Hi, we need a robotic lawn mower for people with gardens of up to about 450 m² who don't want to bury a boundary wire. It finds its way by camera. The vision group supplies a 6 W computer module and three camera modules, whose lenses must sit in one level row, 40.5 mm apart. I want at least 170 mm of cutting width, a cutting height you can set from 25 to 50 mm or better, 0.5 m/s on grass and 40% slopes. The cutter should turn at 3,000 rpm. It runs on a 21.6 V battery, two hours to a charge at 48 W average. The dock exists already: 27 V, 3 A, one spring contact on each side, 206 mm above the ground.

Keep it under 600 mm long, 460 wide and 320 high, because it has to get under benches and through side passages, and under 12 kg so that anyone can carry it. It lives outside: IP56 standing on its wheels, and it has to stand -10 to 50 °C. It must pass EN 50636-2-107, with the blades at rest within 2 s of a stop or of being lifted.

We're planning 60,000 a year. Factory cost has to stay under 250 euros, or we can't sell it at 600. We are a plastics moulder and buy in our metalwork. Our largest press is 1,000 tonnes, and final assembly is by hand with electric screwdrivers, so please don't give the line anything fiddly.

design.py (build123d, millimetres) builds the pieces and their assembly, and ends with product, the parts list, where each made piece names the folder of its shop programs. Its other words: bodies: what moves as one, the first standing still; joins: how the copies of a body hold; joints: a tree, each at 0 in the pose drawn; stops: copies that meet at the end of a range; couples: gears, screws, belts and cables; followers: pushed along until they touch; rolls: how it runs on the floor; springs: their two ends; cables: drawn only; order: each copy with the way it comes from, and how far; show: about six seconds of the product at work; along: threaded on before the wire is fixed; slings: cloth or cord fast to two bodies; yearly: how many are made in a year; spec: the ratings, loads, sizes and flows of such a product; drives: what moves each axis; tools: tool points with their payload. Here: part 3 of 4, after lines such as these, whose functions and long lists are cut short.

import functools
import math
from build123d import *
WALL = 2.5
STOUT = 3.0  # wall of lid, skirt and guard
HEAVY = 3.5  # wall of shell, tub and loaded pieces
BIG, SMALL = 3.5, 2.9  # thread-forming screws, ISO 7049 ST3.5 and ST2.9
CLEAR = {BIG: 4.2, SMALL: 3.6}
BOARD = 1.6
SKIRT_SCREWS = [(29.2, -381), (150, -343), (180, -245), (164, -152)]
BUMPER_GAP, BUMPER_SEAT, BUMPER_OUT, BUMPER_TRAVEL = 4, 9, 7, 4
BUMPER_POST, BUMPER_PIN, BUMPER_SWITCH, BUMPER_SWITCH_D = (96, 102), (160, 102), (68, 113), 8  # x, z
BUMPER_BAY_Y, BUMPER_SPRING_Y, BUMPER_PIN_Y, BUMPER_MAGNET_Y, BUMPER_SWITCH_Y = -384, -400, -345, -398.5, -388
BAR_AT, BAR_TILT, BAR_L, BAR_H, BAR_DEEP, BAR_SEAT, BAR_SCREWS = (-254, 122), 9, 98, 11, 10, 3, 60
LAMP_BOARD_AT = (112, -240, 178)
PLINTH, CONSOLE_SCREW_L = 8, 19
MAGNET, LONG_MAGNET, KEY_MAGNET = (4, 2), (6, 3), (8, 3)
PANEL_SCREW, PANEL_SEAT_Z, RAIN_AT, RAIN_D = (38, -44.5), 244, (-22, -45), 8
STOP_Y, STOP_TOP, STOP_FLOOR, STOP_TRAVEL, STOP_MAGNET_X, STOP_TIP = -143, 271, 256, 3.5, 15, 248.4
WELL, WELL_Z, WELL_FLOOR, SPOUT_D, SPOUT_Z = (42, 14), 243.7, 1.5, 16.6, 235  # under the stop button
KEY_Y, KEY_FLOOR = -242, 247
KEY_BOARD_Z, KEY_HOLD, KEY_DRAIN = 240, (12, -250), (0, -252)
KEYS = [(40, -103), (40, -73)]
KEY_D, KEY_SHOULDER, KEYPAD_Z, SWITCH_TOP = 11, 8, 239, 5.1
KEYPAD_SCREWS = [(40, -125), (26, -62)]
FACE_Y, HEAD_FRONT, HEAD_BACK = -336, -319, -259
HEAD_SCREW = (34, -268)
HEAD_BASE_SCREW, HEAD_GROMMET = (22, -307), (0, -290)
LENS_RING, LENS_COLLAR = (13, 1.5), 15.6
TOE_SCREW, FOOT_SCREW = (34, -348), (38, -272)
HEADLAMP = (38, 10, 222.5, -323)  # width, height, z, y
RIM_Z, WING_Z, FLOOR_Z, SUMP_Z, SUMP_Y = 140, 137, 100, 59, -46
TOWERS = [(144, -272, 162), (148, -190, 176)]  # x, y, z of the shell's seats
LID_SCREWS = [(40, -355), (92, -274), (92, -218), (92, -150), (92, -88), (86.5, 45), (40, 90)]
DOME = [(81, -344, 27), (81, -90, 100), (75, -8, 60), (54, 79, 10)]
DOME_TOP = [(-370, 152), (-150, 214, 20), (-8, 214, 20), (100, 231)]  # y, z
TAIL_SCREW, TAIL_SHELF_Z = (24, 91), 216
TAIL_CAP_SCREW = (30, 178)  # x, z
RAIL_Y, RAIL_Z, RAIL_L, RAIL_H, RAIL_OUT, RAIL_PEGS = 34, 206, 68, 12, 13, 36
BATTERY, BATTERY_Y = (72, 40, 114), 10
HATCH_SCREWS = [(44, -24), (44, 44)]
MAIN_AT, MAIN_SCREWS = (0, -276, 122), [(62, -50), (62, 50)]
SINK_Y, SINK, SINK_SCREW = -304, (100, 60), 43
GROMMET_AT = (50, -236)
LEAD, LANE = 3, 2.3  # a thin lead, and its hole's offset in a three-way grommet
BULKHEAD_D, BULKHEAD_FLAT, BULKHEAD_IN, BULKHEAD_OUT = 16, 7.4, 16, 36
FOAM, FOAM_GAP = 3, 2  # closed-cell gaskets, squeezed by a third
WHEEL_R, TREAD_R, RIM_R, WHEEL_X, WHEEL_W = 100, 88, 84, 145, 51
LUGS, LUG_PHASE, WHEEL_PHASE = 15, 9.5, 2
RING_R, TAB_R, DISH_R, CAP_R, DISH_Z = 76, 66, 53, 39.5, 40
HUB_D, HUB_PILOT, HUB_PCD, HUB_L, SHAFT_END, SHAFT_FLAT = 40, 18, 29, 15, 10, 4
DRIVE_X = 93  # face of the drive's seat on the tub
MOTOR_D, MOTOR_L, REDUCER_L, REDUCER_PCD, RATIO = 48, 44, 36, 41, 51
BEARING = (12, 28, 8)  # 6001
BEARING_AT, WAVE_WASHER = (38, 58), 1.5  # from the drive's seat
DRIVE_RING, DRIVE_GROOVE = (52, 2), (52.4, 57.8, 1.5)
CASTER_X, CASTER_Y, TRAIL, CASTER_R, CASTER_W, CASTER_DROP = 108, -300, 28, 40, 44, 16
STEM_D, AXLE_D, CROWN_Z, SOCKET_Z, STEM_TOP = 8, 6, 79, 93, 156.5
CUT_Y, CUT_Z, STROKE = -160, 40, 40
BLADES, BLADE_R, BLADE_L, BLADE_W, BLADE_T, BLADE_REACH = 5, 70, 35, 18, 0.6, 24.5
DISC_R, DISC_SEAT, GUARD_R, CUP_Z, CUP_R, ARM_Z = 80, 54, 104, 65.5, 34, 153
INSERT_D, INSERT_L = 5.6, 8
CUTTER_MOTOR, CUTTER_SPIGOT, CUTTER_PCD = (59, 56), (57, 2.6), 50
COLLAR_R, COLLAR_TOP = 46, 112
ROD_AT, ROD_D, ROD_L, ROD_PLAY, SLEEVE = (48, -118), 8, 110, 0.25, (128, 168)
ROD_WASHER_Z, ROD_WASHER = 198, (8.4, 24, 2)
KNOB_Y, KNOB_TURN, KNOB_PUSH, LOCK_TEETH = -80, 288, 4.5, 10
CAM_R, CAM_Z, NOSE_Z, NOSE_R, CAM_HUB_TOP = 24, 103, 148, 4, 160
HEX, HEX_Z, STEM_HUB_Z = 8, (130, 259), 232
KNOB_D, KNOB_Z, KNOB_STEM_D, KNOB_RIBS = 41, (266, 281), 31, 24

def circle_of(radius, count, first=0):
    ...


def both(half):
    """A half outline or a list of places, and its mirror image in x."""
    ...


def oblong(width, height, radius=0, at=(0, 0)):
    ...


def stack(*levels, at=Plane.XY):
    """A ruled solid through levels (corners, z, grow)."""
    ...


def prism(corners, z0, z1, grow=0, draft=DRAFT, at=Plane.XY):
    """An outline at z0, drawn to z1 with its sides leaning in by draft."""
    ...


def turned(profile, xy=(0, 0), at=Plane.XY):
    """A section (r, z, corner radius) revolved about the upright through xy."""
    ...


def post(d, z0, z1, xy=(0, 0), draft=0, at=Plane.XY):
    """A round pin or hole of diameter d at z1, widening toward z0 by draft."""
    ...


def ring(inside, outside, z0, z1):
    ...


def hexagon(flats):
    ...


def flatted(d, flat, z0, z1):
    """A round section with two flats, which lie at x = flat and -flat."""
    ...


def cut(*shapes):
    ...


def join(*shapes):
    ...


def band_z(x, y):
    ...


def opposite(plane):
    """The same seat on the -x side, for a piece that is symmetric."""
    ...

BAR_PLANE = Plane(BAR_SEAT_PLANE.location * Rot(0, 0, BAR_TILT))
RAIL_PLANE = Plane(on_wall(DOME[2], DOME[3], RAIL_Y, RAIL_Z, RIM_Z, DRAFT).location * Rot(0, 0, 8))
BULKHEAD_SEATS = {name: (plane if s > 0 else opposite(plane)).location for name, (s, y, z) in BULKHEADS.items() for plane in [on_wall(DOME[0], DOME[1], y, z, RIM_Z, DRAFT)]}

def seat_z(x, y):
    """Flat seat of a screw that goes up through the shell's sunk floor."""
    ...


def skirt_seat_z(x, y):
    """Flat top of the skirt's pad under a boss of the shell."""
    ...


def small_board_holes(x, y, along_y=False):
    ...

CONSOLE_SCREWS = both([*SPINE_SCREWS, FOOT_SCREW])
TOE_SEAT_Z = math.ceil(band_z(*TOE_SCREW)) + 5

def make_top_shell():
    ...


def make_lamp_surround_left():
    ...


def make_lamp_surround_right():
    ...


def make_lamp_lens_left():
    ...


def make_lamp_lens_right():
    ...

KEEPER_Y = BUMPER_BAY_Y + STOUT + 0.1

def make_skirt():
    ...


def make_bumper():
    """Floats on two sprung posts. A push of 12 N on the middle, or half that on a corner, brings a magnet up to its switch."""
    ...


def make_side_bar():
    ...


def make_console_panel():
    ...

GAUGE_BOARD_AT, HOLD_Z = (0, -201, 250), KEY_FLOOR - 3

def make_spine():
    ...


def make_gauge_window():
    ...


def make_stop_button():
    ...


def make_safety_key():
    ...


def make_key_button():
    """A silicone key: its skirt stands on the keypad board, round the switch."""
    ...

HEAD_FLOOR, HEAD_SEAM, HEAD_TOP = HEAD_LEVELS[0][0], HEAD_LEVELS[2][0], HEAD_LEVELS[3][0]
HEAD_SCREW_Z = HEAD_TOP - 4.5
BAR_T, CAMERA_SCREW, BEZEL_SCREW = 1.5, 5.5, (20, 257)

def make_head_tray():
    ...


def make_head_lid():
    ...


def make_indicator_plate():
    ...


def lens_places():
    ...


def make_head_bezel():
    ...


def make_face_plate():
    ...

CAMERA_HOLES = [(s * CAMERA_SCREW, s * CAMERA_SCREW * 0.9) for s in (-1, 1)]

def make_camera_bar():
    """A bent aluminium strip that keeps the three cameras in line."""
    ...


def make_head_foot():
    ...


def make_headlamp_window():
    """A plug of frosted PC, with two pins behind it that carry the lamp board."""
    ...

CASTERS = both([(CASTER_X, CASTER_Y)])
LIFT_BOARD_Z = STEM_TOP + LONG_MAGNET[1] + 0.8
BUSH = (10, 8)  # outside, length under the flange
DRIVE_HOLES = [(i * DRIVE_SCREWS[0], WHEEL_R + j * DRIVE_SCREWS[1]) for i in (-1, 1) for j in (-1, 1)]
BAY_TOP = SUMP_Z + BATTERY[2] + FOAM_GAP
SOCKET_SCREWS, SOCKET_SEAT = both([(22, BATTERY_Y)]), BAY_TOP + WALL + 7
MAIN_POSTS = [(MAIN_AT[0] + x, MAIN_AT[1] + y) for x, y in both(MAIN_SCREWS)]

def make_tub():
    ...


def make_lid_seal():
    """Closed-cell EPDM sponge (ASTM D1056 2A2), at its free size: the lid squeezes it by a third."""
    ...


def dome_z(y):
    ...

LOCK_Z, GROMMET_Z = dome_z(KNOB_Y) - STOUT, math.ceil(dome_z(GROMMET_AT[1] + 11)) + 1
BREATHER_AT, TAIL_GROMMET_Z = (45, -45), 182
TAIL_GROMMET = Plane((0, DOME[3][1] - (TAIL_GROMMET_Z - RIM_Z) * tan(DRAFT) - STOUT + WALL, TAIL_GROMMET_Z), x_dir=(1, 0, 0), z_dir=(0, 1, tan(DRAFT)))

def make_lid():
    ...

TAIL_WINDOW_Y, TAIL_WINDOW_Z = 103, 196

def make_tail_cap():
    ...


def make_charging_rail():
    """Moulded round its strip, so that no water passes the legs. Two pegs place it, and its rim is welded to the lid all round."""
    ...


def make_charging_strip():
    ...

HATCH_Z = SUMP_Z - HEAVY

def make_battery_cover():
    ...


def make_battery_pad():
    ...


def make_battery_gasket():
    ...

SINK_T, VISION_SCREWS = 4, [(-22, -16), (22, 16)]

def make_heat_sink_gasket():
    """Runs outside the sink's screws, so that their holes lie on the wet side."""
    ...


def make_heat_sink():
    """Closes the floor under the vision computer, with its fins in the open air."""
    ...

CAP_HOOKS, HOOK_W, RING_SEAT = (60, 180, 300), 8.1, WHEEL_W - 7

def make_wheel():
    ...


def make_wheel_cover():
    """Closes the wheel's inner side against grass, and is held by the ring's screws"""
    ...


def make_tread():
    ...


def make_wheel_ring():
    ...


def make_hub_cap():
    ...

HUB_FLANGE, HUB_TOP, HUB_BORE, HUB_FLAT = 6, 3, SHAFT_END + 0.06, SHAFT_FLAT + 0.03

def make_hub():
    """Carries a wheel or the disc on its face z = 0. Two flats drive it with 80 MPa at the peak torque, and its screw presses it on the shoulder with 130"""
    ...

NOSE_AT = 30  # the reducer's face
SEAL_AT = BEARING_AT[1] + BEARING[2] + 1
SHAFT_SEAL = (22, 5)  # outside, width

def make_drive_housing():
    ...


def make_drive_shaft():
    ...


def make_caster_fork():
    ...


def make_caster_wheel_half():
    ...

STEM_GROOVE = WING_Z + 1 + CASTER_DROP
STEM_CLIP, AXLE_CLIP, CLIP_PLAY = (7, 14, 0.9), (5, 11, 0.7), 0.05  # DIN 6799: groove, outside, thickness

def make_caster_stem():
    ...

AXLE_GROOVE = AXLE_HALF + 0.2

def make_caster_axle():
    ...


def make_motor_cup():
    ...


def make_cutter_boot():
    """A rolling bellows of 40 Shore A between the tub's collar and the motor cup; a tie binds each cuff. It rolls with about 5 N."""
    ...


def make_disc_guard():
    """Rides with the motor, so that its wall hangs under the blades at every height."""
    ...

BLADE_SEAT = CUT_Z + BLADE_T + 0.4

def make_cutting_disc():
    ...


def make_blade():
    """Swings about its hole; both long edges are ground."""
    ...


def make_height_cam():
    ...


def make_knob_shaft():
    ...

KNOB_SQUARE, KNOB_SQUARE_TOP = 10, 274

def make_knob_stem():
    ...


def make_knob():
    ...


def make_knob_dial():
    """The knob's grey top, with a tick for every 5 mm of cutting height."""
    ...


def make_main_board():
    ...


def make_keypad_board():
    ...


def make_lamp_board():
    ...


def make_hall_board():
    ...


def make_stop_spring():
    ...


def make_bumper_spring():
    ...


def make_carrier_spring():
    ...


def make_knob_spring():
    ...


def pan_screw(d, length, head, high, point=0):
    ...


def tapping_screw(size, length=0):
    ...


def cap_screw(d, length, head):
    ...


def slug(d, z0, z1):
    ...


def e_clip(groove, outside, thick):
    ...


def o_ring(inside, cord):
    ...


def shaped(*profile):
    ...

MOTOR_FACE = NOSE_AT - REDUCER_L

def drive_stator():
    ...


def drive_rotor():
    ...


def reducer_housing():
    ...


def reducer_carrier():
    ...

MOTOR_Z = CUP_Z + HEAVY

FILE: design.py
def cutter_stator():
    """Its spigot carries the O-ring that seals it in the cup."""
    r, top, spigot, step = CUTTER_MOTOR[0] / 2, MOTOR_Z + CUTTER_MOTOR[1], CUTTER_SPIGOT[0] / 2, MOTOR_Z + CUTTER_SPIGOT[1]
    with BuildPart() as stator:
        join(turned([(6.05, MOTOR_Z - 2), (12, MOTOR_Z - 2), (12, MOTOR_Z), (spigot, MOTOR_Z), (spigot, step), (r, step), (r, top - 3), (r - 3, top),
                     (0, top), (0, top - 2), (6.05, top - 2), (6.05, top - 9), (16, top - 9), (16, MOTOR_Z + 8), (6.05, MOTOR_Z + 8)]))
        cut(*(post(4, MOTOR_Z - 1, MOTOR_Z + 9, xy) for xy in circle_of(CUTTER_PCD / 2, 4, 45)))
    return stator.part


def cutter_rotor():
    top, shoulder, end = MOTOR_Z + CUTTER_MOTOR[1], DISC_SEAT - HUB_TOP + HUB_L, DISC_SEAT - HUB_TOP + 0.4
    with BuildPart() as rotor:
        join(turned([(0, top - 2.1), (6, top - 2.1), (6, top - 9.1), (15.6, top - 9.1), (15.6, MOTOR_Z + 8.1), (6, MOTOR_Z + 8.1), (6, shoulder), (0, shoulder)]), flatted(SHAFT_END, SHAFT_FLAT, end, shoulder))
        cut(post(5, end - 1, end + 14))
    return rotor.part


def blade_insert():
    """Melted in from above: the blade pulls it on to its flange, and the screw's shoulder lands on its end. Its knurl is drawn smooth"""
    r = INSERT_D / 2 + 0.02
    return shaped((2, 0), (r, 0), (r, INSERT_L), (4, INSERT_L), (4, INSERT_L + 0.8), (2, INSERT_L + 0.8))


def blade_screw():
    """Head under the blade, a shoulder 0.4 higher than the blade is thick, and M4."""
    with BuildPart() as screw:
        join(turned([(0, -2.4), (3.5, -2.4), (5, -1), (5, 0), (2.75, 0), (2.75, BLADE_SEAT - CUT_Z), (2, BLADE_SEAT - CUT_Z), (2, 7), (0, 7)]))
        cut(*(Rot(0, 0, a) * prism(oblong(4, 1), -3, -1, draft=0) for a in (0, 90)))
    return screw.part


PLUG, PLUG_KEY = (20, 10, 12), 4
PLUG_TOP = SUMP_Z + BATTERY[2] + PLUG[2]


def keyed_plug(y=0):
    """Two cut corners let the pack in one way round only"""
    w, d = PLUG[0] / 2, PLUG[1] / 2
    return both([(w, y - d, 2), (w, y + d - PLUG_KEY, 1), (w - PLUG_KEY, y + d, 1)])


def battery_pack():
    with BuildPart() as pack:
        join(prism(oblong(*BATTERY[:2], 9), 0, BATTERY[2], draft=0), prism(keyed_plug(), BATTERY[2], BATTERY[2] + PLUG[2], draft=0))
    return pack.part


def battery_socket():
    """The pack plugs into it as it is pushed up into the bay."""
    mouth, room = BAY_TOP + WALL + 0.3, keyed_plug(BATTERY_Y)
    with BuildPart() as socket:
        join(prism(oblong(28, 18, 3, (0, BATTERY_Y)), mouth, PLUG_TOP + 8, draft=0), prism(oblong(52, 12, 4, (0, BATTERY_Y)), SOCKET_SEAT, SOCKET_SEAT + WALL, draft=0))
        cut(stack((room, mouth - 0.1, 1.8), (room, mouth + 1.5, 0.3), (room, PLUG_TOP + 1, 0.3)), *(post(CLEAR[SMALL], mouth, PLUG_TOP + 8, xy) for xy in SOCKET_SCREWS))
    return socket.part


def block(width, depth, z0, z1, radius=2):
    with BuildPart() as part:
        join(prism(oblong(width, depth, radius), z0, z1, draft=0))
    return part.part


COMPUTER_SOCKETS, COMPUTER_SOCKET_TOP = {"cameras": (-11, -17), "satellite": (2, -17), "main board": (15, -17)}, 16
LENS_SHOULDER = 11.5


def vision_computer():
    with BuildPart() as module:
        join(prism(oblong(52, 40, 2), 10, 10 + BOARD, draft=0), prism(oblong(26, 22), SINK_T, 10, draft=0), prism(oblong(30, 24), 10 + BOARD, 14, draft=0))
        join(*(prism(oblong(10, 4.4, 0, xy), 10 + BOARD, COMPUTER_SOCKET_TOP, draft=0) for xy in COMPUTER_SOCKETS.values()))
        cut(*(post(3.2, 9, 13, xy) for xy in VISION_SCREWS))
    return module.part


def camera():
    front = HEAD_FRONT - FACE_Y - 1.3
    with BuildPart() as module:
        join(prism(oblong(15.4, 14, 2), 0, 5, draft=0), turned([(0, 5), (7.6, 5), (7.6, LENS_SHOULDER), (6.6, LENS_SHOULDER), (6.6, front), (5.2, front), (4, front - 1), (2.5, front - 0.3), (0, front)]))
        cut(*(post(2, -1, 4, xy) for xy in CAMERA_HOLES))
    return module.part


def grommet(*holes):
    """Slit, to take leads that have their plugs on. At its free size: the 12 mm hole squeezes it by a tenth, on to each lead."""
    with BuildPart() as part:
        join(turned([(0, -WALL - 1.5), (8, -WALL - 1.5), (8, -WALL), (6.6, -WALL), (6.6, 0), (8.5, 0), (8, 2), (5, 3), (0, 3)]))
        cut(*(post(LEAD, -5, 4, xy) for xy in holes))
    return part.part


def bulkhead_socket():
    """Goes in from inside the lid, where its flange seals on an O-ring of its own; its leads are potted in."""
    with BuildPart() as socket:
        seat = -STOUT - 0.05
        join(post(BULKHEAD_D + 4, seat - 2.5, seat), post(BULKHEAD_D - 1, -BULKHEAD_IN, seat), flatted(BULKHEAD_D, BULKHEAD_FLAT, seat, 10))
        cut(post(11, 2, 11))
    return socket.part


def bulkhead_nut():
    with BuildPart() as nut:
        join(prism(hexagon(19), 0, 3, draft=0))
        cut(post(BULKHEAD_D, -1, 4))
    return nut.part


def harness_plug():
    """Keyed, and drawn tight by its knurled ring; four leads are moulded into it."""
    r, end = BULKHEAD_D / 2, BULKHEAD_OUT
    return shaped((0, 3), (5.4, 3), (5.4, 10), (r, 10), (r, 4), (r + 1.3, 4), (r + 1.3, 16), (r, 16), (r, end - 6), (r - 2, end), (0, end))


def bumper_switch():
    r = BUMPER_SWITCH_D / 2
    return shaped((0, -7), (r, -7), (r, -1.2), (r + 1.5, -1.2), (r + 1.5, 0), (r, 0), (r, 5), (0, 5))


ROD_GROOVE = ROD_WASHER_Z + ROD_WASHER[2]


def guide_rod():
    r, groove = ROD_D / 2, ROD_GROOVE - FLOOR_Z
    neck, lip = STEM_CLIP[0] / 2, groove + STEM_CLIP[2] + CLIP_PLAY
    return shaped((0, 0), (r - 0.5, 0), (r, 0.5), (r, groove), (neck, groove), (neck, lip), (r, lip), (r, ROD_L - 0.5), (r - 0.5, ROD_L), (0, ROD_L))


def breather():
    return shaped((0, -5.5), (3.8, -5.5), (4.6, -STOUT), (4.15, -STOUT), (4.15, 0), (7, 0), (7, 3, 1), (0, 3))


def cable_tie(d):
    with BuildPart() as tie:
        join(ring(d, d + 2.2, 0, 3.6), prism(oblong(4, 6, 1, (d / 2 + 2.5, 0)), -0.6, 4.2, draft=0))
    return tie.part


def stem_seal():
    """A wiper, of which only the lip touches the stem."""
    r = KNOB_STEM_D / 2
    return shaped((r + 1, 0), (r + 3.65, 0), (r + 3.65, 4), (r + 2.3, 4), (r + 1.8, 2), (r + 0.6, 4), (r - 0.15, 3.6))


def rain_sensor():
    with BuildPart() as sensor:
        join(post(RAIN_D, -9, 0), *(post(2, 0, 0.6, (x, 0)) for x in (-2, 2)))
    return sensor.part


# ---- Where the copies stand
def at(x, y, z, turn=0):
    return Location((x, y, z), (0, 0, turn))


def down(x, y, z):
    """For a screw that goes in from below."""
    return Location((x, y, z), (180, 0, 0))


def facing(x, y, z, way, across_it=(1, 0, 0)):
    return Plane((x, y, z), x_dir=across_it, z_dir=way).location


HERE = Location()
FRONT, REAR = (0, -1, 0), (0, 1, 0)
SIDES = {"left": 1, "right": -1}
WHEELS = [facing(s * WHEEL_X, 0, WHEEL_R, (s, 0, 0), (0, 0, 1)) * Rot(0, 0, s * WHEEL_PHASE) for s in SIDES.values()]
DRIVES = [facing(s * DRIVE_X, 0, WHEEL_R, (s, 0, 0), (0, s, 0)) for s in SIDES.values()]
STATORS = [place * Rot(0, 0, turn) for place, turn in zip(DRIVES, (0, 180))]
SHAFTS = [place * Pos(0, 0, DRIVE_X - WHEEL_X) for place in WHEELS]
CUTTER, KNOB = at(0, CUT_Y, 0), at(0, KNOB_Y, 0)
HUBS = [*(place * Pos(0, 0, DISH_Z) for place in WHEELS), down(0, CUT_Y, DISC_SEAT)]
FORKS = [at(x, y, 0) for x, y in CASTERS]
AXLES = [facing(x, y + TRAIL, CASTER_R, (1, 0, 0), (0, 1, 0)) for x, y in CASTERS]
BLADE_SEATS = [CUTTER * Rot(0, 0, 360 * k / BLADES) * Pos(BLADE_R, 0, CUT_Z) for k in range(BLADES)]
BARS = [BAR_PLANE.location, opposite(BAR_PLANE).location * Rot(0, 0, 180)]
RAILS = [RAIL_PLANE.location, opposite(RAIL_PLANE).location]
CAMERAS = [facing(x, HEAD_FRONT, z, FRONT) for x, z in lens_places()]
HEADLAMP_SEAT = facing(0, HEADLAMP[3] + WALL + 0.3, HEADLAMP[2], FRONT)
LAMP_BOARDS = [at(*LAMP_BOARD_AT, -90), at(-LAMP_BOARD_AT[0], *LAMP_BOARD_AT[1:], 90), at(*GAUGE_BOARD_AT, -90), HEADLAMP_SEAT * Pos(0, 0, -4 - BOARD)]
HALL_BOARDS = [*(at(x, y, LIFT_BOARD_Z, math.copysign(90, -x)) for x, y in CASTERS), at(0, KEY_Y, KEY_BOARD_Z, 180)]
SINK_SEAT = at(0, SINK_Y, FLOOR_Z)

GROMMET_SEATS, LANES = [at(*GROMMET_AT, GROMMET_Z), at(*HEAD_GROMMET, HEAD_FLOOR + WALL)], circle_of(LANE, 3, 30)
ANTENNA_Y = 40
ANTENNA_SEAT = facing(0, ANTENNA_Y, dome_z(ANTENNA_Y), (0, DOME_TOP[2][1] - DOME_TOP[3][1], DOME_TOP[3][0] - DOME_TOP[2][0]))
FLIP = Rot(180, 0, 0)

if __name__ == "__main__":
    big, long, small = tapping_screw(BIG), tapping_screw(BIG, CONSOLE_SCREW_L), tapping_screw(SMALL)
    m4x10, m4x12, m2x5 = pan_screw(4, 10, 8, 3.1), pan_screw(4, 12, 8, 3.1), cap_screw(2, 5, 3.8)
    m3x10, m5x12 = cap_screw(3, 10, 5.5), cap_screw(5, 12, 8.5)
    wheel, wheel_cover, tread, wheel_ring, hub_cap, hub = make_wheel(), make_wheel_cover(), make_tread(), make_wheel_ring(), make_hub_cap(), make_hub()
    housing, shaft, stator, rotor, reducer, carrier = make_drive_housing(), make_drive_shaft(), drive_stator(), drive_rotor(), reducer_housing(), reducer_carrier()
    inner_ring, outer_ring = ring(BEARING[0], 17.1, 0, BEARING[2]), ring(17.3, BEARING[1], 0, BEARING[2])
    shaft_seal, drive_seal, hub_washer = ring(BEARING[0] - 0.1, SHAFT_SEAL[0], 0, SHAFT_SEAL[1]), o_ring(*DRIVE_RING), ring(5.3, 15, 0, 1.2)
    fork, wheel_half, stem, axle = make_caster_fork(), make_caster_wheel_half(), make_caster_stem(), make_caster_axle()
    bush = shaped((4.02, -BUSH[1]), (BUSH[0] / 2, -BUSH[1]), (BUSH[0] / 2, 0), (7.5, 0), (7.5, 1), (4.02, 1))
    stem_clip, axle_clip, long_magnet, small_magnet = e_clip(*STEM_CLIP), e_clip(*AXLE_CLIP), slug(LONG_MAGNET[0], 0, LONG_MAGNET[1]), slug(MAGNET[0], 0, MAGNET[1])
    blade, pivot, insert, rod = make_blade(), blade_screw(), blade_insert(), guide_rod()
    side_bar, rail, strip, key_button = make_side_bar(), make_charging_rail(), make_charging_strip(), make_key_button()
    lamp_board, hall_board, lens = make_lamp_board(), make_hall_board(), camera()
    three_way, bulkhead, thin_nut, plug = grommet(*LANES), bulkhead_socket(), bulkhead_nut(), harness_plug()
    carrier_spring, bumper_spring, switch, lens_ring = make_carrier_spring(), make_bumper_spring(), bumper_switch(), o_ring(*LENS_RING)
    lock_washer, sealing_washer, keeper = ring(4.3, 9, 0, 1), ring(3.2, 6, 0, 0.5), ring(3.2, 9, 0, 0.8)
    wave_washer, rod_washer = ring(22, 27.5, -WAVE_WASHER, 0), ring(*ROD_WASHER[:2], 0, ROD_WASHER[2])
    assembly = Compound(children=[
        HERE * make_tub(),  # Tub-1
        at(0, 0, WING_Z) * make_lid_seal(),  # Lid seal-1
        HERE * make_lid(),  # Lid-1
        *[at(x, y, RIM_Z + HEAVY) * big for x, y in both(LID_SCREWS)],  # Lid screw
        *[place * three_way for place in GROMMET_SEATS],  # Grommet
        TAIL_GROMMET.location * grommet((0, 0)),  # Single grommet-1
        *[place * bulkhead for place in BULKHEAD_SEATS.values()],  # Bulkhead socket
        *[place * thin_nut for place in BULKHEAD_SEATS.values()],  # Bulkhead nut
        *[place * plug for place in BULKHEAD_SEATS.values()],  # Harness plug
        at(*BREATHER_AT, LOCK_Z + STOUT) * breather(),  # Breather-1
        ANTENNA_SEAT * block(36, 36, 0, 8),  # Satellite receiver-1
        SINK_SEAT * Pos(0, 0, (FOAM_GAP - FOAM) / 2) * make_heat_sink_gasket(),  # Heat sink gasket-1
        SINK_SEAT * make_heat_sink(),  # Heat sink-1
        *[down(x, SINK_Y, FLOOR_Z - HEAVY) * big for x in (SINK_SCREW, -SINK_SCREW)],  # Heat sink screw
        SINK_SEAT * vision_computer(),  # Vision computer-1
        *[SINK_SEAT * Pos(x, y, 10 + BOARD) * small for x, y in VISION_SCREWS],  # Computer screw
        at(*MAIN_AT) * make_main_board(),  # Main board-1
        *[at(x, y, MAIN_AT[2] + BOARD) * small for x, y in MAIN_POSTS],  # Main board screw
        at(0, BATTERY_Y, SUMP_Z) * battery_pack(),  # Battery-1
        HERE * battery_socket(),  # Battery socket-1
        *[at(x, y, SOCKET_SEAT + WALL) * small for x, y in SOCKET_SCREWS],  # Battery socket screw
        at(0, BATTERY_Y, BAY_TOP - (FOAM + FOAM_GAP) / 2) * make_battery_pad(),  # Battery pad-1
        at(0, 0, HATCH_Z - (FOAM + FOAM_GAP) / 2) * make_battery_gasket(),  # Battery gasket-1
        HERE * make_battery_cover(),  # Battery cover-1
        *[down(x, y, HATCH_Z - FOAM_GAP - HEAVY) * big for x, y in both(HATCH_SCREWS)],  # Battery cover screw
        *[place * rail for place in RAILS],  # Charging rail
        *[place * Pos(0, 0, RAIL_OUT) * strip for place in RAILS],  # Charging strip
        HERE * make_tail_cap(),  # Tail cap-1
        *[facing(x, DOME[3][1] + 9 + WALL, z, REAR) * small for x, z in both([TAIL_CAP_SCREW])],  # Tail cap screw
        facing(0, TAIL_WINDOW_Y, TAIL_WINDOW_Z, REAR) * block(31, 13, 0, 5, 2.5),  # Infrared receiver-1
        *[place * housing for place in DRIVES],  # Drive housing
        *[place * Pos(0, 0, DRIVE_GROOVE[2] / 2) * drive_seal for place in DRIVES],  # Drive O-ring
        *[place * Pos(y, z - WHEEL_R, 3.5) * big for place in DRIVES for y, z in DRIVE_HOLES],  # Drive screw
        *[place * stator for place in STATORS],  # Drive stator
        *[place * rotor for place in DRIVES],  # Drive rotor
        *[place * reducer for place in DRIVES],  # Reducer housing
        *[place * carrier for place in SHAFTS],  # Reducer carrier
        *[place * Pos(x, y, NOSE_AT + 3.5) * sealing_washer for place in DRIVES for x, y in circle_of(REDUCER_PCD / 2, 4, 45)],  # Sealing washer
        *[place * Pos(x, y, NOSE_AT + 4) * m3x10 for place in DRIVES for x, y in circle_of(REDUCER_PCD / 2, 4, 45)],  # Reducer screw
        *[place * shaft for place in SHAFTS],  # Drive shaft
        *[place * Pos(0, 0, z) * inner_ring for place in SHAFTS for z in BEARING_AT],  # Bearing inner ring
        *[place * Pos(0, 0, z) * outer_ring for place in DRIVES for z in BEARING_AT],  # Bearing outer ring
        *[place * Pos(0, 0, BEARING_AT[0]) * wave_washer for place in DRIVES],  # Wave washer
        *[place * Pos(0, 0, SEAL_AT) * shaft_seal for place in DRIVES],  # Shaft seal
        *[place * hub for place in HUBS],  # Hub
        *[place * Pos(0, 0, HUB_TOP) * hub_washer for place in HUBS],  # Hub washer
        *[place * Pos(0, 0, HUB_TOP + 1.2) * m5x12 for place in HUBS],  # Hub screw, thread lock
        *[place * Pos(x, y, HEAVY) * lock_washer for place in HUBS for x, y in circle_of(HUB_PCD / 2, 3)],  # Flange washer
        *[place * Pos(x, y, HEAVY + 1) * m4x10 for place in HUBS for x, y in circle_of(HUB_PCD / 2, 3)],  # Flange screw
        *[place * wheel for place in WHEELS],  # Wheel
        *[place * tread for place in WHEELS],  # Tread
        *[place * wheel_ring for place in WHEELS],  # Wheel ring
        *[place * wheel_cover for place in WHEELS],  # Wheel cover
        *[place * Pos(x, y, RING_SEAT - WALL - 2) * FLIP * big for place in WHEELS for x, y in circle_of(RING_R - 3, 3)],  # Ring screw
        *[place * hub_cap for place in WHEELS],  # Hub cap
        *[place * bush for x, y in CASTERS for place in (down(x, y, SOCKET_Z), at(x, y, WING_Z))],  # Caster bush
        *[place * fork for place in FORKS],  # Caster fork
        *[place * stem for place in FORKS],  # Caster stem
        *[place * Pos(0, 0, STEM_GROOVE) * Rot(0, 0, 90 * s) * stem_clip for place, s in zip(FORKS, (1, -1))],  # Stem clip
        *[place * Pos(0, 0, STEM_TOP) * long_magnet for place in FORKS],  # Lift magnet
        *[place * turn * wheel_half for place in AXLES for turn in (HERE, FLIP)],  # Caster wheel half
        *[place * axle for place in AXLES],  # Caster axle
        *[place * Pos(0, 0, AXLE_GROOVE) * axle_clip for place in AXLES],  # Axle clip
        *[place * hall_board for place in HALL_BOARDS],  # Hall board
        *[place * Pos(x, y, BOARD) * small for place in HALL_BOARDS for x, y in small_board_holes(0, 0)],  # Hall board screw
        *[at(x, y, FLOOR_Z) * rod for x, y in both([ROD_AT])],  # Guide rod
        CUTTER * make_cutter_boot(),  # Cutter boot-1
        CUTTER * make_motor_cup(),  # Motor cup-1
        CUTTER * Pos(0, 0, COLLAR_TOP - 5) * cable_tie(2 * COLLAR_R + 8.7),  # Collar tie-1
        CUTTER * Pos(0, 0, COLLAR_TOP + 1.5) * cable_tie(2 * CUP_R + 4.3),  # Cup tie-1
        CUTTER * cutter_stator(),  # Cutter stator-1
        CUTTER * Pos(0, 0, MOTOR_Z + 1) * o_ring(CUTTER_SPIGOT[0], 2),  # Cutter O-ring-1
        *[at(x, y, ARM_Z) * carrier_spring for x, y in both([ROD_AT])],  # Carrier spring
        *[at(x, y, ROD_WASHER_Z) * rod_washer for x, y in both([ROD_AT])],  # Rod washer
        *[at(x, y, ROD_GROOVE, math.copysign(90, x)) * stem_clip for x, y in both([ROD_AT])],  # Rod clip
        CUTTER * cutter_rotor(),  # Cutter rotor-1
        CUTTER * make_disc_guard(),  # Disc guard-1
        *[CUTTER * down(x, y, CUP_Z - STOUT) * lock_washer for x, y in circle_of(CUTTER_PCD / 2, 4, 45)],  # Guard washer
        *[CUTTER * down(x, y, CUP_Z - STOUT - 1) * m4x12 for x, y in circle_of(CUTTER_PCD / 2, 4, 45)],  # Cutter motor screw
        CUTTER * make_cutting_disc(),  # Cutting disc-1
        *[place * Pos(0, 0, BLADE_SEAT - CUT_Z) * insert for place in BLADE_SEATS],  # Blade insert
        *[place * blade for place in BLADE_SEATS],  # Blade
        *[place * pivot for place in BLADE_SEATS],  # Blade screw
        KNOB * make_height_cam(),  # Height cam-1
        KNOB * make_knob_shaft(),  # Knob shaft-1
        KNOB * Pos(0, 0, CAM_HUB_TOP) * make_knob_spring(),  # Knob spring-1
        KNOB * make_knob_stem(),  # Knob stem-1
        KNOB * Pos(0, 0, LOCK_Z + 4) * stem_seal(),  # Stem seal-1
        KNOB * make_knob(),  # Knob-1
        KNOB * Pos(0, 0, KNOB_SQUARE_TOP + 2) * small,  # Knob screw-1
        KNOB * make_knob_dial(),  # Knob dial-1
        HERE * make_top_shell(),  # Top shell-1
        *[down(x, y, z - HEAVY) * big for x, y, z in both(TOWERS)],  # Tower screw
        *[down(x, y, TAIL_SHELF_Z - STOUT) * big for x, y in both([TAIL_SCREW])],  # Tail screw
        HERE * make_lamp_surround_left(),  # Left lamp surround-1
        HERE * make_lamp_surround_right(),  # Right lamp surround-1
        HERE * make_lamp_lens_left(),  # Left lamp lens-1
        HERE * make_lamp_lens_right(),  # Right lamp lens-1
        *[place * lamp_board for place in LAMP_BOARDS],  # Lamp board
        *[place * down(x, y, 0) * small for place in LAMP_BOARDS[:3] for x, y in small_board_holes(0, 0)],  # Lamp board screw
        HERE * make_skirt(),  # Skirt-1
        *[down(x, y, skirt_seat_z(x, y) - HEAVY) * big for x, y in both(SKIRT_SCREWS)],  # Skirt screw
        HERE * make_bumper(),  # Bumper-1
        *[facing(x, BUMPER_SPRING_Y, z, REAR) * bumper_spring for x, z in both([BUMPER_POST])],  # Bumper spring
        *[facing(x, KEEPER_Y, z, REAR) * keeper for x, z in both([BUMPER_POST])],  # Bumper washer
        *[facing(x, KEEPER_Y + 0.8, z, REAR) * small for x, z in both([BUMPER_POST])],  # Bumper screw
        *[facing(x, BUMPER_MAGNET_Y, z, FRONT) * small_magnet for x, z in both([BUMPER_SWITCH])],  # Bumper magnet
        *[facing(x, BUMPER_SWITCH_Y, z, FRONT) * switch for x, z in both([BUMPER_SWITCH])],  # Bumper switch
        *[place * side_bar for place in BARS],  # Side bar
        *[place * down(s * BAR_SCREWS / 2, 0, -STOUT) * small for place in BARS for s in (-1, 1)],  # Side bar screw
        HERE * make_console_panel(),  # Console panel-1
        at(*RAIN_AT, band_z(*RAIN_AT)) * rain_sensor(),  # Rain sensor-1
        *[down(x, y, PANEL_SEAT_Z - STOUT) * small for x, y in both([PANEL_SCREW])],  # Panel screw
        *[down(x, y, seat_z(x, y)) * long for x, y in CONSOLE_SCREWS],  # Console screw
        *[at(x, y, KEYPAD_Z + BOARD) * key_button for x, y in both(KEYS)],  # Key button
        at(0, 0, KEYPAD_Z) * make_keypad_board(),  # Keypad board-1
        *[down(x, y, KEYPAD_Z) * small for x, y in both(KEYPAD_SCREWS)],  # Keypad screw
        HERE * make_spine(),  # Spine-1
        HERE * make_gauge_window(),  # Gauge window-1
        HERE * make_stop_button(),  # Stop button-1
        at(0, STOP_Y, WELL_Z) * make_stop_spring(),  # Stop spring-1
        down(0, STOP_Y, WELL_Z - WELL_FLOOR) * ring(3.7, 11, 0, 0.8),  # Stop washer-1
        down(0, STOP_Y, WELL_Z - WELL_FLOOR - 0.8) * big,  # Stop screw-1
        *[at(x, STOP_Y, STOP_TIP) * long_magnet for x in (-STOP_MAGNET_X, STOP_MAGNET_X)],  # Stop magnet
        HERE * make_safety_key(),  # Safety key-1
        at(0, KEY_Y, KEY_FLOOR) * slug(KEY_MAGNET[0], 0, KEY_MAGNET[1]),  # Key magnet-1
        *[at(x, y, z) * small_magnet for z in (HOLD_Z, KEY_FLOOR) for x, y in both([KEY_HOLD])],  # Holding magnet
        HERE * make_head_foot(),  # Head foot-1
        *[at(x, y, TOE_SEAT_Z) * long for x, y in both([TOE_SCREW])],  # Toe screw
        HEADLAMP_SEAT * make_headlamp_window(),  # Headlamp window-1
        HERE * make_head_tray(),  # Head tray-1
        *[at(x, y, HEAD_FLOOR + WALL + t) * small for x, _ in both([HEAD_BASE_SCREW]) for y, t in ((HEAD_BASE_SCREW[1], BAR_T), (HEAD_SCREW[1], 0))],  # Tray screw
        HERE * make_camera_bar(),  # Camera bar-1
        *[place * lens for place in CAMERAS],  # Camera
        *[place * down(x, y, -BAR_T) * m2x5 for place in CAMERAS for x, y in CAMERA_HOLES],  # Camera screw
        *[place * Pos(0, 0, LENS_SHOULDER + 1) * lens_ring for place in CAMERAS],  # Lens O-ring
        HERE * make_head_bezel(),  # Head bezel-1
        *[facing(x, HEAD_FRONT + BAR_T, z, REAR) * small for x, z in both([BEZEL_SCREW])],  # Bezel screw
        HERE * make_face_plate(),  # Face plate-1
        HERE * make_head_lid(),  # Head lid-1
        *[at(x, y, HEAD_SCREW_Z) * sealing_washer for x, y in both([HEAD_SCREW])],  # Head lid washer
        *[at(x, y, HEAD_SCREW_Z + 0.5) * small for x, y in both([HEAD_SCREW])],  # Head lid screw
        HERE * make_indicator_plate(),  # Indicator plate-1
    ])


def made(name, material, finish, **more):
    return {name: {"folder": name.lower().replace(" ", "_"), "material": material, "finish": finish, **more}}


def bought(what, *names, **more):
    return {name: {"bought": what, **more} for name in names}


def copies(name, *numbers):
    return [f"{name}-{k}" for k in numbers]


def every(name, count, first=1):
    return copies(name, *range(first, first + count))


def tapped(d, pitch, places, z0, z1):
    return [{"male": False, "d": d, "pitch": pitch, "from": [x, y, z0], "to": [x, y, z1]} for x, y in places]


def put(*names, way=(0, 0, 1), travel=60, **more):
    flat = [n for name in names for n in ([name] if isinstance(name, str) else name)]
    return {"put": flat, **({} if "path" in more or "in_place" in more else {"from": list(way), "travel": travel}), **more}


def group(name, *steps):
    return {"group": name, "steps": list(steps)}


def outward(place, sign=1):
    return [sign * v for v in Plane(place).z_dir]


UP, DOWN = (0, 0, 1), (0, 0, -1)
SHELL_GREY, HEAD_GREY, DARK, BLACK = "#939496 plastic", "#626365 plastic", "#39393a plastic", "#1b1b1c plastic"
GEARMOTOR = "planetary gearbox 51:1 with brushless motor 24 V 30 W 3000 rpm and Hall encoder"
CUTTER_DRIVE = "brushless motor 24 V 88 W 3000 rpm with Hall encoder and two ball bearings"

PIECES = {
    **made("Top shell", "ASA", SHELL_GREY), **made("Skirt", "ASA", DARK), **made("Bumper", "ASA", "#4c4c4e plastic"), **made("Side bar", "ASA", "#d6c414 plastic"),
    **made("Left lamp surround", "ASA", "#2e2e30 plastic"), **made("Right lamp surround", "ASA", "#2e2e30 plastic"),
    **made("Left lamp lens", "PC", "#2f8f2a plastic"), **made("Right lamp lens", "PC", "#2f8f2a plastic"),
    **made("Console panel", "ASA", "#444547 plastic"), **made("Spine", "ASA", "#555658 plastic"), **made("Gauge window", "PC", "#323834 plastic"),
    **made("Stop button", "ASA", "#b8434a plastic"), **made("Safety key", "ASA", "#4c4c4e plastic"), **made("Key button", "silicone", "#5a5b5d plastic"),
    **made("Head foot", "ASA", HEAD_GREY), **made("Head tray", "ASA", HEAD_GREY), **made("Head lid", "ASA", HEAD_GREY), **made("Head bezel", "ASA", HEAD_GREY),
    **made("Face plate", "PC", "#0c0c0d plastic"), **made("Indicator plate", "PC", "#38393b plastic"), **made("Headlamp window", "PC", "#dcdcdc plastic"),
    **made("Camera bar", "aluminium 5052-H32", "aluminium"),
    **made("Tub", "PBT-GF30", BLACK), **made("Lid", "ASA", "#252526 plastic"), **made("Tail cap", "ASA", DARK), **made("Lid seal", "foam", "black foam"),
    **made("Charging rail", "ASA", DARK), **made("Charging strip", "phosphor bronze", "nickel"),
    **made("Battery cover", "PC-ABS", BLACK), **made("Battery gasket", "foam", "black foam"), **made("Battery pad", "foam", "black foam"),
    **made("Heat sink", "aluminium A380", "aluminium"), **made("Heat sink gasket", "foam", "black foam"),
    **made("Wheel", "PA6-GF30", "#454546 plastic"), **made("Wheel cover", "PP-GF30", DARK),
    **made("Tread", "TPU", "#404041 plastic"), **made("Wheel ring", "ASA", "#b4b5b7 plastic"), **made("Hub cap", "ASA", "#4c4c4e plastic"),
    **made("Hub", "aluminium A380", "aluminium"), **made("Drive housing", "aluminium A380", "black paint"), **made("Drive shaft", "stainless steel 303", "stainless steel"),
    **made("Caster fork", "PA6-GF30", BLACK), **made("Caster wheel half", "PA6", "#252526 plastic"),
    **made("Caster stem", "stainless steel 304", "stainless steel"), **made("Caster axle", "stainless steel 304", "stainless steel"),
    **made("Motor cup", "PA6-GF30", BLACK), **made("Cutter boot", "rubber EPDM", "black rubber"), **made("Disc guard", "PP-GF30", BLACK),
    **made("Cutting disc", "PA6-GF30", DARK), **made("Blade", "stainless steel 420", "stainless steel"),
    **made("Height cam", "acetal (POM)", "white plastic"), **made("Knob shaft", "aluminium 6061-T6", "aluminium"), **made("Knob stem", "ASA", SHELL_GREY),
    **made("Knob", "ASA", "#2e2e30 plastic"), **made("Knob dial", "ASA", SHELL_GREY),
    **made("Knob spring", "stainless steel 304", "stainless steel"), **made("Stop spring", "stainless steel 304", "stainless steel"),
    **made("Carrier spring", "stainless steel 304", "stainless steel"), **made("Bumper spring", "stainless steel 304", "stainless steel"),
    **made("Main board", "FR4", "green"), **made("Keypad board", "FR4", "green"), **made("Lamp board", "FR4", "green"), **made("Hall board", "FR4", "green"),
    **bought("TAPPING 3.5x13", "Lid screw", "Heat sink screw", "Battery cover screw", "Drive screw", "Tower screw", "Tail screw", "Skirt screw", "Ring screw", "Stop screw", finish="stainless steel"),
    **bought("TAPPING 3.5x19", "Console screw", finish="stainless steel"),
    **bought("TAPPING 3.5x19", "Toe screw", finish="blackened steel"),
    **bought("TAPPING 2.9x9.5", "Computer screw", "Main board screw", "Tail cap screw", "Hall board screw", "Knob screw", "Lamp board screw", "Bumper screw",
             "Side bar screw", "Keypad screw", "Tray screw", "Bezel screw", "Panel screw", "Battery socket screw", finish="stainless steel"),
    **bought("TAPPING 2.9x9.5", "Head lid screw", finish="blackened steel"),
    **bought("ISO4762 M3x10", "Reducer screw", finish="stainless steel"), **bought("ISO4762 M5x12", "Hub screw, thread lock", finish="stainless steel"),
    **bought("ISO7045 M4x10", "Flange screw", finish="stainless steel"), **bought("ISO7045 M4x12", "Cutter motor screw", finish="stainless steel"),
    **bought("ISO4762 M2x5", "Camera screw", finish="stainless steel"),
    **bought("flanged heat-set insert M4 x 8, knurled 6.3 for a 5.6 hole", "Blade insert", material="brass", grams=1.1, threads=tapped(4, 0.7, [(0, 0)], 0, INSERT_L + 0.8)),
    **bought("conical spring washer DIN 6796 4.3 x 9 x 1", "Flange washer", "Guard washer", material="stainless steel", grams=0.4),
    **bought("sealing washer 3.2 x 6 x 0.5", "Sealing washer", material="aluminium", grams=0.03), **bought("nylon sealing washer 3.2 x 6 x 0.5", "Head lid washer", material="PA6", finish="black plastic", grams=0.01),
    **bought("wave spring washer 22 x 27.5, 3 free, 110 N at 1.5", "Wave washer", material="spring steel", grams=0.6),
    **bought("washer ISO 7093 8.4 x 24 x 2", "Rod washer", material="stainless steel", grams=6),
    **bought("washer ISO 7093 5.3 x 15 x 1.2", "Hub washer", material="stainless steel", grams=1.4), **bought("washer ISO 7093 3.2 x 9 x 0.8", "Bumper washer", material="stainless steel", grams=0.3),
    **bought("washer ISO 7093 3.7 x 11 x 0.8", "Stop washer", material="stainless steel", grams=0.5),
    **bought("mower blade shoulder screw M4 x 6, thread lock", "Blade screw", material="stainless steel", grams=2, threads=[{"male": True, "d": 4, "pitch": 0.7, "from": [0, 0, 1], "to": [0, 0, 7]}]),
    **bought("BEARING 6001", "Bearing inner ring", "Bearing outer ring"), **bought("ORING 52x2", "Drive O-ring"), **bought("ORING 57x2", "Cutter O-ring"), **bought("ORING 13x1.5", "Lens O-ring"),
    **bought("DIN6799 7", "Stem clip", "Rod clip", finish="stainless steel"), **bought("DIN6799 5", "Axle clip", finish="stainless steel"),
    **bought("MAGNET 6x3", "Lift magnet", "Stop magnet"), **bought("MAGNET 4x2", "Bumper magnet", "Holding magnet"), **bought("MAGNET 8x3", "Key magnet"),
    **bought("ground stainless guide rod 8 h6 x 110 with a circlip groove", "Guide rod", material="stainless steel", grams=43),
    **bought("flanged plain bush 8 x 10 x 9", "Caster bush", material="acetal", finish="#d9cf9a plastic", grams=0.6),
    **bought("lip seal 12 x 22 x 5", "Shaft seal", material="rubber NBR", finish="black rubber", grams=2),
    **bought("lip seal 31 x 38 x 4", "Stem seal", material="rubber NBR", finish="black rubber", grams=2),
    **bought("cable tie 3.6 x 370", "Collar tie", "Cup tie", material="PA6", finish="black plastic", grams=1.4),
    **bought("slit sealing grommet for a 12 mm hole, three leads of 3 mm", "Grommet", material="rubber EPDM", finish="black rubber", grams=1),
    **bought("slit sealing grommet for a 12 mm hole, one lead of 3 mm", "Single grommet", material="rubber EPDM", finish="black rubber", grams=1),
    **bought("bulkhead socket M16 x 0.75, 19 poles, IP67, with O-ring and leads", "Bulkhead socket", material="brass", finish="nickel", grams=22,
             threads=[{"male": True, "d": BULKHEAD_D, "pitch": 0.75, "from": [0, 0, 0], "to": [0, 0, 10]}]),
    **bought("thin nut M16 x 0.75", "Bulkhead nut", material="brass", finish="nickel", grams=3, threads=tapped(BULKHEAD_D, 0.75, [(0, 0)], 0, 3)),
    **bought("moulded plug M16 x 0.75, 19 poles, IP67", "Harness plug", material="PA6", finish="black plastic", grams=18, threads=tapped(BULKHEAD_D, 0.75, [(0, 0)], 4, 10)),
    **bought("Hall switch 3.3 V 30 mT, potted in a flanged barrel 8 x 12", "Bumper switch", material="ABS", finish="black plastic", grams=2),
    **bought("keyed blind-mate battery socket, three poles, 20 A", "Battery socket", material="PA6", finish="black plastic", grams=9),
    **bought("push-in membrane vent IP67 for an 8 mm hole", "Breather", material="TPE", finish="black plastic", grams=1),
    **bought(GEARMOTOR, "Drive stator", material="steel", finish="zinc steel", grams=340), **bought(GEARMOTOR, "Drive rotor", material="steel", grams=115),
    **bought(GEARMOTOR, "Reducer housing", material="steel", finish="blackened steel", grams=240, threads=tapped(3, 0.5, circle_of(REDUCER_PCD / 2, 4, 45), NOSE_AT, NOSE_AT - 8)),
    **bought(GEARMOTOR, "Reducer carrier", material="steel", grams=155),
    **bought(CUTTER_DRIVE, "Cutter stator", material="steel", finish="zinc steel", grams=540, threads=tapped(4, 0.7, circle_of(CUTTER_PCD / 2, 4, 45), MOTOR_Z, MOTOR_Z + 9)),
    **bought(CUTTER_DRIVE, "Cutter rotor", material="steel", grams=240, threads=tapped(5, 0.8, [(0, 0)], DISC_SEAT - HUB_TOP + 0.4, DISC_SEAT - HUB_TOP + 14.4)),
    **bought("lithium-ion battery pack 6S2P 21.6 V 4.5 Ah 20 A with protection board and thermistor", "Battery", finish="#2456a8 plastic", grams=800),
    **bought("vision computer module 5 V 6 W with Wi-Fi and Bluetooth", "Vision computer", finish="green", grams=35),
    **bought("camera module 2 MP with sealed lens", "Camera", finish="#26282c plastic", grams=9, threads=tapped(2, 0.4, CAMERA_HOLES, 0, 4)),
    **bought("GNSS receiver 3.3 V 0.2 W with its patch antenna, potted, 36 x 36", "Satellite receiver", finish="#c9b79a plastic", grams=38),
    **bought("infrared dock receiver 5 V behind its filter", "Infrared receiver", material="PC", finish="#1a0c10 plastic", grams=4),
    **bought("rain sensor with two stainless pins", "Rain sensor", material="ABS", finish="black plastic", grams=3),
}

BODIES, JOINTS, COUPLES, JOINS, DRIVEN = {"frame": []}, [], [], [], []
for k, (side, s) in enumerate(SIDES.items(), 1):
    x, y = CASTERS[k - 1]
    BODIES[f"{side} wheel"] = [*(f"{name}-{k}" for name in ("Wheel", "Wheel cover", "Tread", "Wheel ring", "Hub cap", "Hub", "Hub washer", "Hub screw, thread lock", "Drive shaft", "Reducer carrier")),
                               *every("Flange washer", 3, 3 * k - 2), *every("Flange screw", 3, 3 * k - 2), *every("Ring screw", 3, 3 * k - 2), *every("Bearing inner ring", 2, 2 * k - 1)]
    BODIES[f"{side} rotor"] = [f"Drive rotor-{k}"]
    BODIES[f"{side} caster"] = [f"{name}-{k}" for name in ("Caster fork", "Caster stem", "Stem clip", "Lift magnet", "Caster axle", "Axle clip")]
    BODIES[f"{side} caster wheel"] = every("Caster wheel half", 2, 2 * k - 1)
    JOINTS += [{"name": f"{side} wheel", "type": "hinge", "on": "frame", "moves": f"{side} wheel", "at": [s * (WHEEL_X + WHEEL_W / 2), 0, WHEEL_R], "axis": [1, 0, 0]},
               {"name": f"{side} rotor", "type": "hinge", "on": "frame", "moves": f"{side} rotor", "at": [s * (DRIVE_X + MOTOR_FACE), 0, WHEEL_R], "axis": [1, 0, 0]},
               {"name": f"{side} caster", "type": "turn-slide", "on": "frame", "moves": f"{side} caster", "at": [x, y, SOCKET_Z], "axis": [0, 0, 1],
                "range": {"slide": [-CASTER_DROP, 0], "turn": [-180, 180]}, "lifted": True, "holds_by": "load"},  # it swivels without end
               {"name": f"{side} caster wheel", "type": "hinge", "on": f"{side} caster", "moves": f"{side} caster wheel", "at": [x, y + TRAIL, CASTER_R], "axis": [1, 0, 0]}]
    COUPLES += [{"follows": f"{side} rotor", "drive": f"{side} wheel", "ratio": RATIO, "between": [f"Drive rotor-{k}", f"Reducer carrier-{k}"], "unit": True}]
    # 30 W at 3000 rpm is 0.095 N m; through 51:1 at 70% that gives 3.4 N m and 59 rpm, or 0.6 m/s
    DRIVEN += [{"joint": f"{side} wheel", "by": [f"Drive stator-{k}", f"Drive rotor-{k}"], "rated": 3.4, "peak": 7, "speed": 350, "brake": False}]
    JOINS += [[f"Tread-{k}", f"Wheel-{k}", "overmould"], [f"Hub cap-{k}", f"Wheel-{k}", "snap"], [f"Shaft seal-{k}", f"Drive housing-{k}", "press"],
              [f"Caster stem-{k}", f"Caster fork-{k}", "press"], [f"Lift magnet-{k}", f"Caster stem-{k}", "glue"], [*every("Caster wheel half", 2, 2 * k - 1), "weld"],
              [f"Charging rail-{k}", f"Charging strip-{k}", "overmould"], [f"Charging rail-{k}", "Lid-1", "weld"], [f"Guide rod-{k}", "Tub-1", "press"],
              [f"Bumper magnet-{k}", "Bumper-1", "glue"], [f"Bumper switch-{k}", "Skirt-1", "glue"], [f"Stop magnet-{k}", "Stop button-1", "glue"],
              [f"Holding magnet-{k}", "Spine-1", "glue"], [f"Holding magnet-{k + 2}", "Safety key-1", "glue"],
              [f"{side.title()} lamp surround-1", "Top shell-1", "glue"], [f"{side.title()} lamp lens-1", "Top shell-1", "glue"]]
    for n in (2 * k - 1, 2 * k):
        JOINS += [[f"Bearing inner ring-{n}", f"Drive shaft-{k}", "press"], [f"Caster bush-{n}", "Tub-1", "press"]]

BODIES["cam"] = ["Height cam-1", "Knob shaft-1"]
BODIES["knob"] = ["Knob stem-1", "Knob-1", "Knob screw-1", "Knob dial-1"]
BODIES["carrier"] = ["Motor cup-1", "Cutter stator-1", "Cutter O-ring-1", "Disc guard-1", *every("Guard washer", 4), *every("Cutter motor screw", 4)]
BODIES["disc"] = ["Cutter rotor-1", "Hub-3", "Hub washer-3", "Hub screw, thread lock-3", "Cutting disc-1", *every("Flange washer", 3, 7), *every("Flange screw", 3, 7),
                  *every("Blade insert", BLADES), *every("Blade screw", BLADES)]
BODIES["stop"] = ["Stop button-1", "Stop washer-1", "Stop screw-1", *every("Stop magnet", 2)]
BODIES["bumper"] = ["Bumper-1", *every("Bumper washer", 2), *every("Bumper screw", 2), *every("Bumper magnet", 2)]
BODIES["key"] = ["Safety key-1", "Key magnet-1", *every("Holding magnet", 2, 3)]

JOINTS += [
    {"name": "height knob", "type": "hinge", "on": "frame", "moves": "cam", "at": [0, KNOB_Y, CAM_Z], "axis": [0, 0, 1], "range": [-KNOB_TURN / 2, KNOB_TURN / 2],
     "after": {"knob push": -KNOB_PUSH}, "holds_by": ["Knob stem-1", "Lid-1"]},
    {"name": "knob push", "type": "slide", "on": "cam", "moves": "knob", "at": [0, KNOB_Y, STEM_HUB_Z], "axis": [0, 0, 1], "range": [-KNOB_PUSH, 0]},
    {"name": "cutter lift", "type": "slide", "on": "frame", "moves": "carrier", "at": [0, ROD_AT[1], ARM_Z], "axis": [0, 0, 1], "range": [-STROKE / 2, STROKE / 2]},
    {"name": "spindle", "type": "hinge", "on": "carrier", "moves": "disc", "at": [0, CUT_Y, MOTOR_Z], "axis": [0, 0, 1]},
    {"name": "stop button", "type": "slide", "on": "frame", "moves": "stop", "at": [0, STOP_Y, STOP_FLOOR], "axis": [0, 0, 1], "range": [-STOP_TRAVEL, 0]},
    # It also rocks about one post when a corner is struck
    {"name": "bumper", "type": "slide", "on": "frame", "moves": "bumper", "at": [0, BUMPER_BAY_Y, BUMPER_POST[1]], "axis": [0, 1, 0], "range": [0, BUMPER_TRAVEL]},
    {"name": "safety key", "type": "slide", "on": "frame", "moves": "key", "at": [0, KEY_Y, KEY_FLOOR], "axis": [0, 0, 1], "range": [0, 25], "loose": True},
]
for k, seat in enumerate(BLADE_SEATS, 1):
    BODIES[f"blade {k}"] = [f"Blade-{k}"]
    JOINTS += [{"name": f"blade {k}", "type": "hinge", "on": "disc", "moves": f"blade {k}", "at": list(seat.position), "axis": [0, 0, 1]}]
    JOINS += [[f"Blade insert-{k}", "Cutting disc-1", "press"]]
# The bridge's limit of 8 A gives 0.5 N m
DRIVEN += [{"joint": "spindle", "by": ["Cutter stator-1", "Cutter rotor-1"], "rated": 0.28, "peak": 0.5, "speed": 18000, "brake": False}]
# Dial, satellite receiver and battery pad are self-adhesive; the dial peels off to show the knob's screw
JOINS += [["Height cam-1", "Knob shaft-1", "overmould"], ["Knob dial-1", "Knob-1", "glue"], ["Stem seal-1", "Lid-1", "press"], ["Breather-1", "Lid-1", "press"], ["Key magnet-1", "Safety key-1", "glue"],
          ["Satellite receiver-1", "Lid-1", "glue"], ["Infrared receiver-1", "Tail cap-1", "glue"], ["Rain sensor-1", "Console panel-1", "glue"], ["Gauge window-1", "Spine-1", "glue"],
          ["Face plate-1", "Head bezel-1", "glue"], ["Indicator plate-1", "Head lid-1", "glue"], ["Headlamp window-1", "Head foot-1", "glue"], ["Lamp board-4", "Headlamp window-1", "glue"],
          ["Battery pad-1", "Tub-1", "glue"], ["Collar tie-1", "Cutter boot-1", "tie"], ["Grommet-1", "Lid-1", "press"], ["Single grommet-1", "Lid-1", "press"], ["Grommet-2", "Head tray-1", "press"]]
# One bead of sealant runs round the laps of the head, and round the screws under its tray
JOINS += [["Head bezel-1", "Head tray-1", "glue"], ["Head bezel-1", "Head lid-1", "glue"], ["Head lid-1", "Head tray-1", "glue"], ["Head tray-1", "Head foot-1", "glue"]]
JOINS += [["Cutter boot-1", "Tub-1", "press"]]  # the outer cuff is stretched 0.6 mm over the collar, and its tie draws it tight
JOINS += [["Cup tie-1", "Cutter boot-1", "tie"]]


def drive_steps(k):
    s = (1, -1)[k - 1]
    out, back, rings = (s, 0, 0), (-s, 0, 0), (2 * k - 1, 2 * k)
    return [group(f"shaft {k}", put(f"Drive shaft-{k}"), put(f"Bearing inner ring-{rings[0]}", f"Bearing outer ring-{rings[0]}", way=back), put(f"Bearing inner ring-{rings[1]}", f"Bearing outer ring-{rings[1]}", way=out)),
            group(f"drive {k}", put(f"Drive housing-{k}"), put(f"Shaft seal-{k}", way=back, travel=90), put(f"@shaft {k}", way=back, travel=110), put(f"Wave washer-{k}", way=back),
                  put(*(f"{name}-{k}" for name in ("Drive stator", "Drive rotor", "Reducer housing", "Reducer carrier")), way=back),
                  put(every("Sealing washer", 4, 4 * k - 3), way=out), put(every("Reducer screw", 4, 4 * k - 3), way=out),
                  put(f"Drive O-ring-{k}", way=back, travel=70)),
            put(f"@drive {k}", way=out, travel=160), put(every("Drive screw", 4, 4 * k - 3), way=out, travel=100)]


def caster_steps(k):
    s, halves = (1, -1)[k - 1], every("Caster wheel half", 2, 2 * k - 1)
    return [group(f"caster wheel {k}", put(halves[0]), put(halves[1], way=(-1, 0, 0))),
            group(f"caster {k}", put(f"Caster fork-{k}"), put(f"Caster stem-{k}", way=DOWN, travel=130), put(f"@caster wheel {k}", way=DOWN, travel=70),
                  put(f"Caster axle-{k}", way=(-1, 0, 0), travel=70), put(f"Axle clip-{k}", way=DOWN, travel=20)),
            put(f"@caster {k}", way=DOWN, travel=100), put(f"Stem clip-{k}", way=(s, 0, 0), travel=70), put(f"Lift magnet-{k}"), put(f"Hall board-{k}"), put(every("Hall board screw", 2, 2 * k - 1))]


def wheel_steps(k):
    s = (1, -1)[k - 1]
    out = (s, 0, 0)
    return [put(f"Hub-{k}", way=out), put(f"Hub washer-{k}", way=out), put(f"Hub screw, thread lock-{k}", way=out),
            group(f"wheel {k}", put(f"Wheel-{k}"), put(f"Tread-{k}", way=out), put(f"Wheel ring-{k}", way=out), put(f"Wheel cover-{k}", way=(-s, 0, 0)),
                  put(every("Ring screw", 3, 3 * k - 2), way=(-s, 0, 0))),
            put(f"@wheel {k}", way=out, travel=90), put(every("Flange washer", 3, 3 * k - 2), way=out), put(every("Flange screw", 3, 3 * k - 2), way=out), put(f"Hub cap-{k}", way=out)]


def rail_steps(k):
    place = RAILS[k - 1]
    return [group(f"rail {k}", put(f"Charging strip-{k}"), put(f"Charging rail-{k}", way=outward(place, -1))), put(f"@rail {k}", way=outward(place))]


def bulkhead_steps(k, place):
    return [put(f"Bulkhead socket-{k}", path=[[20 * v for v in outward(place, -1)], [0, 0, -70]]), put(f"Bulkhead nut-{k}", way=outward(place))]


ORDER = [
    put("Tub-1"), put(copies("Caster bush", 1, 3), way=DOWN), put(copies("Caster bush", 2, 4)),
    put("Battery socket-1"), put(every("Battery socket screw", 2)),
    put("Heat sink gasket-1", travel=100), put("Heat sink-1", travel=100), put(every("Heat sink screw", 2), way=DOWN), put("Vision computer-1", travel=90), put(every("Computer screw", 2), travel=90),
    put("Main board-1", travel=80), put(every("Main board screw", 4), travel=80),
    *drive_steps(1), *drive_steps(2), *caster_steps(1), *caster_steps(2),
    put(every("Guide rod", 2), travel=100), group("cam", put("Knob shaft-1"), put("Height cam-1", way=DOWN)), put("@cam", travel=120), put("Cutter boot-1", travel=130), put("Collar tie-1", in_place="tied"),
    group("carrier", put("Motor cup-1"), put("Cutter O-ring-1", travel=110), put("Cutter stator-1", "Cutter rotor-1", travel=130)), put("@carrier", travel=220), put("Cup tie-1", in_place="tied"),
    put("Disc guard-1", way=DOWN, travel=90), put(every("Guard washer", 4), way=DOWN, travel=90), put(every("Cutter motor screw", 4), way=DOWN, travel=90),
    put(every("Carrier spring", 2), travel=110), put(every("Rod washer", 2)), *(put(f"Rod clip-{k}", way=(s, 0, 0)) for k, s in enumerate(SIDES.values(), 1)),
    put("Knob spring-1", travel=110), put("Knob stem-1", travel=70), put("Lid seal-1", travel=150),
    group("lid", put("Lid-1"), *rail_steps(1), *rail_steps(2), put("Stem seal-1"), put("Grommet-1"), put("Single grommet-1", way=REAR),
          *(step for k, place in enumerate(BULKHEAD_SEATS.values(), 1) for step in bulkhead_steps(k, place)), put("Breather-1"), put("Satellite receiver-1")),
    # The lid's leads are plugged into the two boards while it is held over the tub
    put("@lid", travel=150), put(every("Lid screw", 2 * len(LID_SCREWS)), travel=150),
    group("spine", put("Spine-1"), put(every("Holding magnet", 2), way=DOWN), put("Gauge window-1"), put("Lamp board-3", way=DOWN), put(every("Lamp board screw", 2, 5), way=DOWN), put("Stop spring-1"),
          group("button", put("Stop button-1"), put(every("Stop magnet", 2), way=DOWN)), put("@button"), put("Stop washer-1", way=DOWN), put("Stop screw-1", way=DOWN)),
    group("panel", put("Console panel-1"), put(every("Key button", 4), way=DOWN), put("Keypad board-1", way=DOWN), put(every("Keypad screw", 4), way=DOWN),
          put("Rain sensor-1"), put("Hall board-3"), put(every("Hall board screw", 2, 5))),
    group("headlamp", put("Headlamp window-1"), put("Lamp board-4", way=REAR)),
    group("cameras", put("Camera bar-1"), put(every("Camera", 3), way=FRONT), put(every("Camera screw", 6), way=REAR), put(every("Lens O-ring", 3), way=FRONT),
          put("Head bezel-1", way=FRONT), put(every("Bezel screw", 2), way=REAR), put("Face plate-1", way=FRONT)),
    group("head", put("Head foot-1"), put("@headlamp", path=[[0, 3.4, 0], [0, 0, -70]]), put("Head tray-1"), put("Grommet-2"), put("@cameras"), put(every("Tray screw", 4)), put("Head lid-1"),
          put(every("Head lid washer", 2)), put(every("Head lid screw", 2)), put("Indicator plate-1")),
    group("bumper", put("Bumper-1"), put(every("Bumper magnet", 2), every("Bumper spring", 2), way=REAR)),
    group("skirt", put("Skirt-1"), put(every("Bumper switch", 2), way=REAR), put("@bumper", way=FRONT, travel=110), put(every("Bumper washer", 2), way=REAR), put(every("Bumper screw", 2), way=REAR),
          *(step for k, place in enumerate(BARS, 1) for step in (put(f"Side bar-{k}", way=outward(place)), put(every("Side bar screw", 2, 2 * k - 1), way=outward(place, -1))))),
    group("body", put("Top shell-1"), put("Left lamp lens-1", "Right lamp lens-1"), put("Left lamp surround-1", "Right lamp surround-1"), put(every("Lamp board", 2), way=DOWN, travel=80),
          put(every("Lamp board screw", 4), way=DOWN, travel=80), put("@panel"), put(every("Panel screw", 2), way=DOWN, travel=140),
          put("@spine"), put("@head"), put(every("Console screw", 6), way=DOWN, travel=140), put(every("Toe screw", 2), travel=90),
          put("@skirt", way=DOWN, travel=100), put(every("Skirt screw", 8), way=DOWN, travel=120)),
    # The body is wired on the bench; its three plugs go on while it is held over the chassis
    *(put(f"Harness plug-{k}", path=[[12 * v for v in outward(place)], [0, 0, 90]]) for k, place in enumerate(BULKHEAD_SEATS.values(), 1)),
    put("@body", travel=240), put(every("Tower screw", 4), way=DOWN, travel=180), put(every("Tail screw", 2), way=DOWN, travel=190),
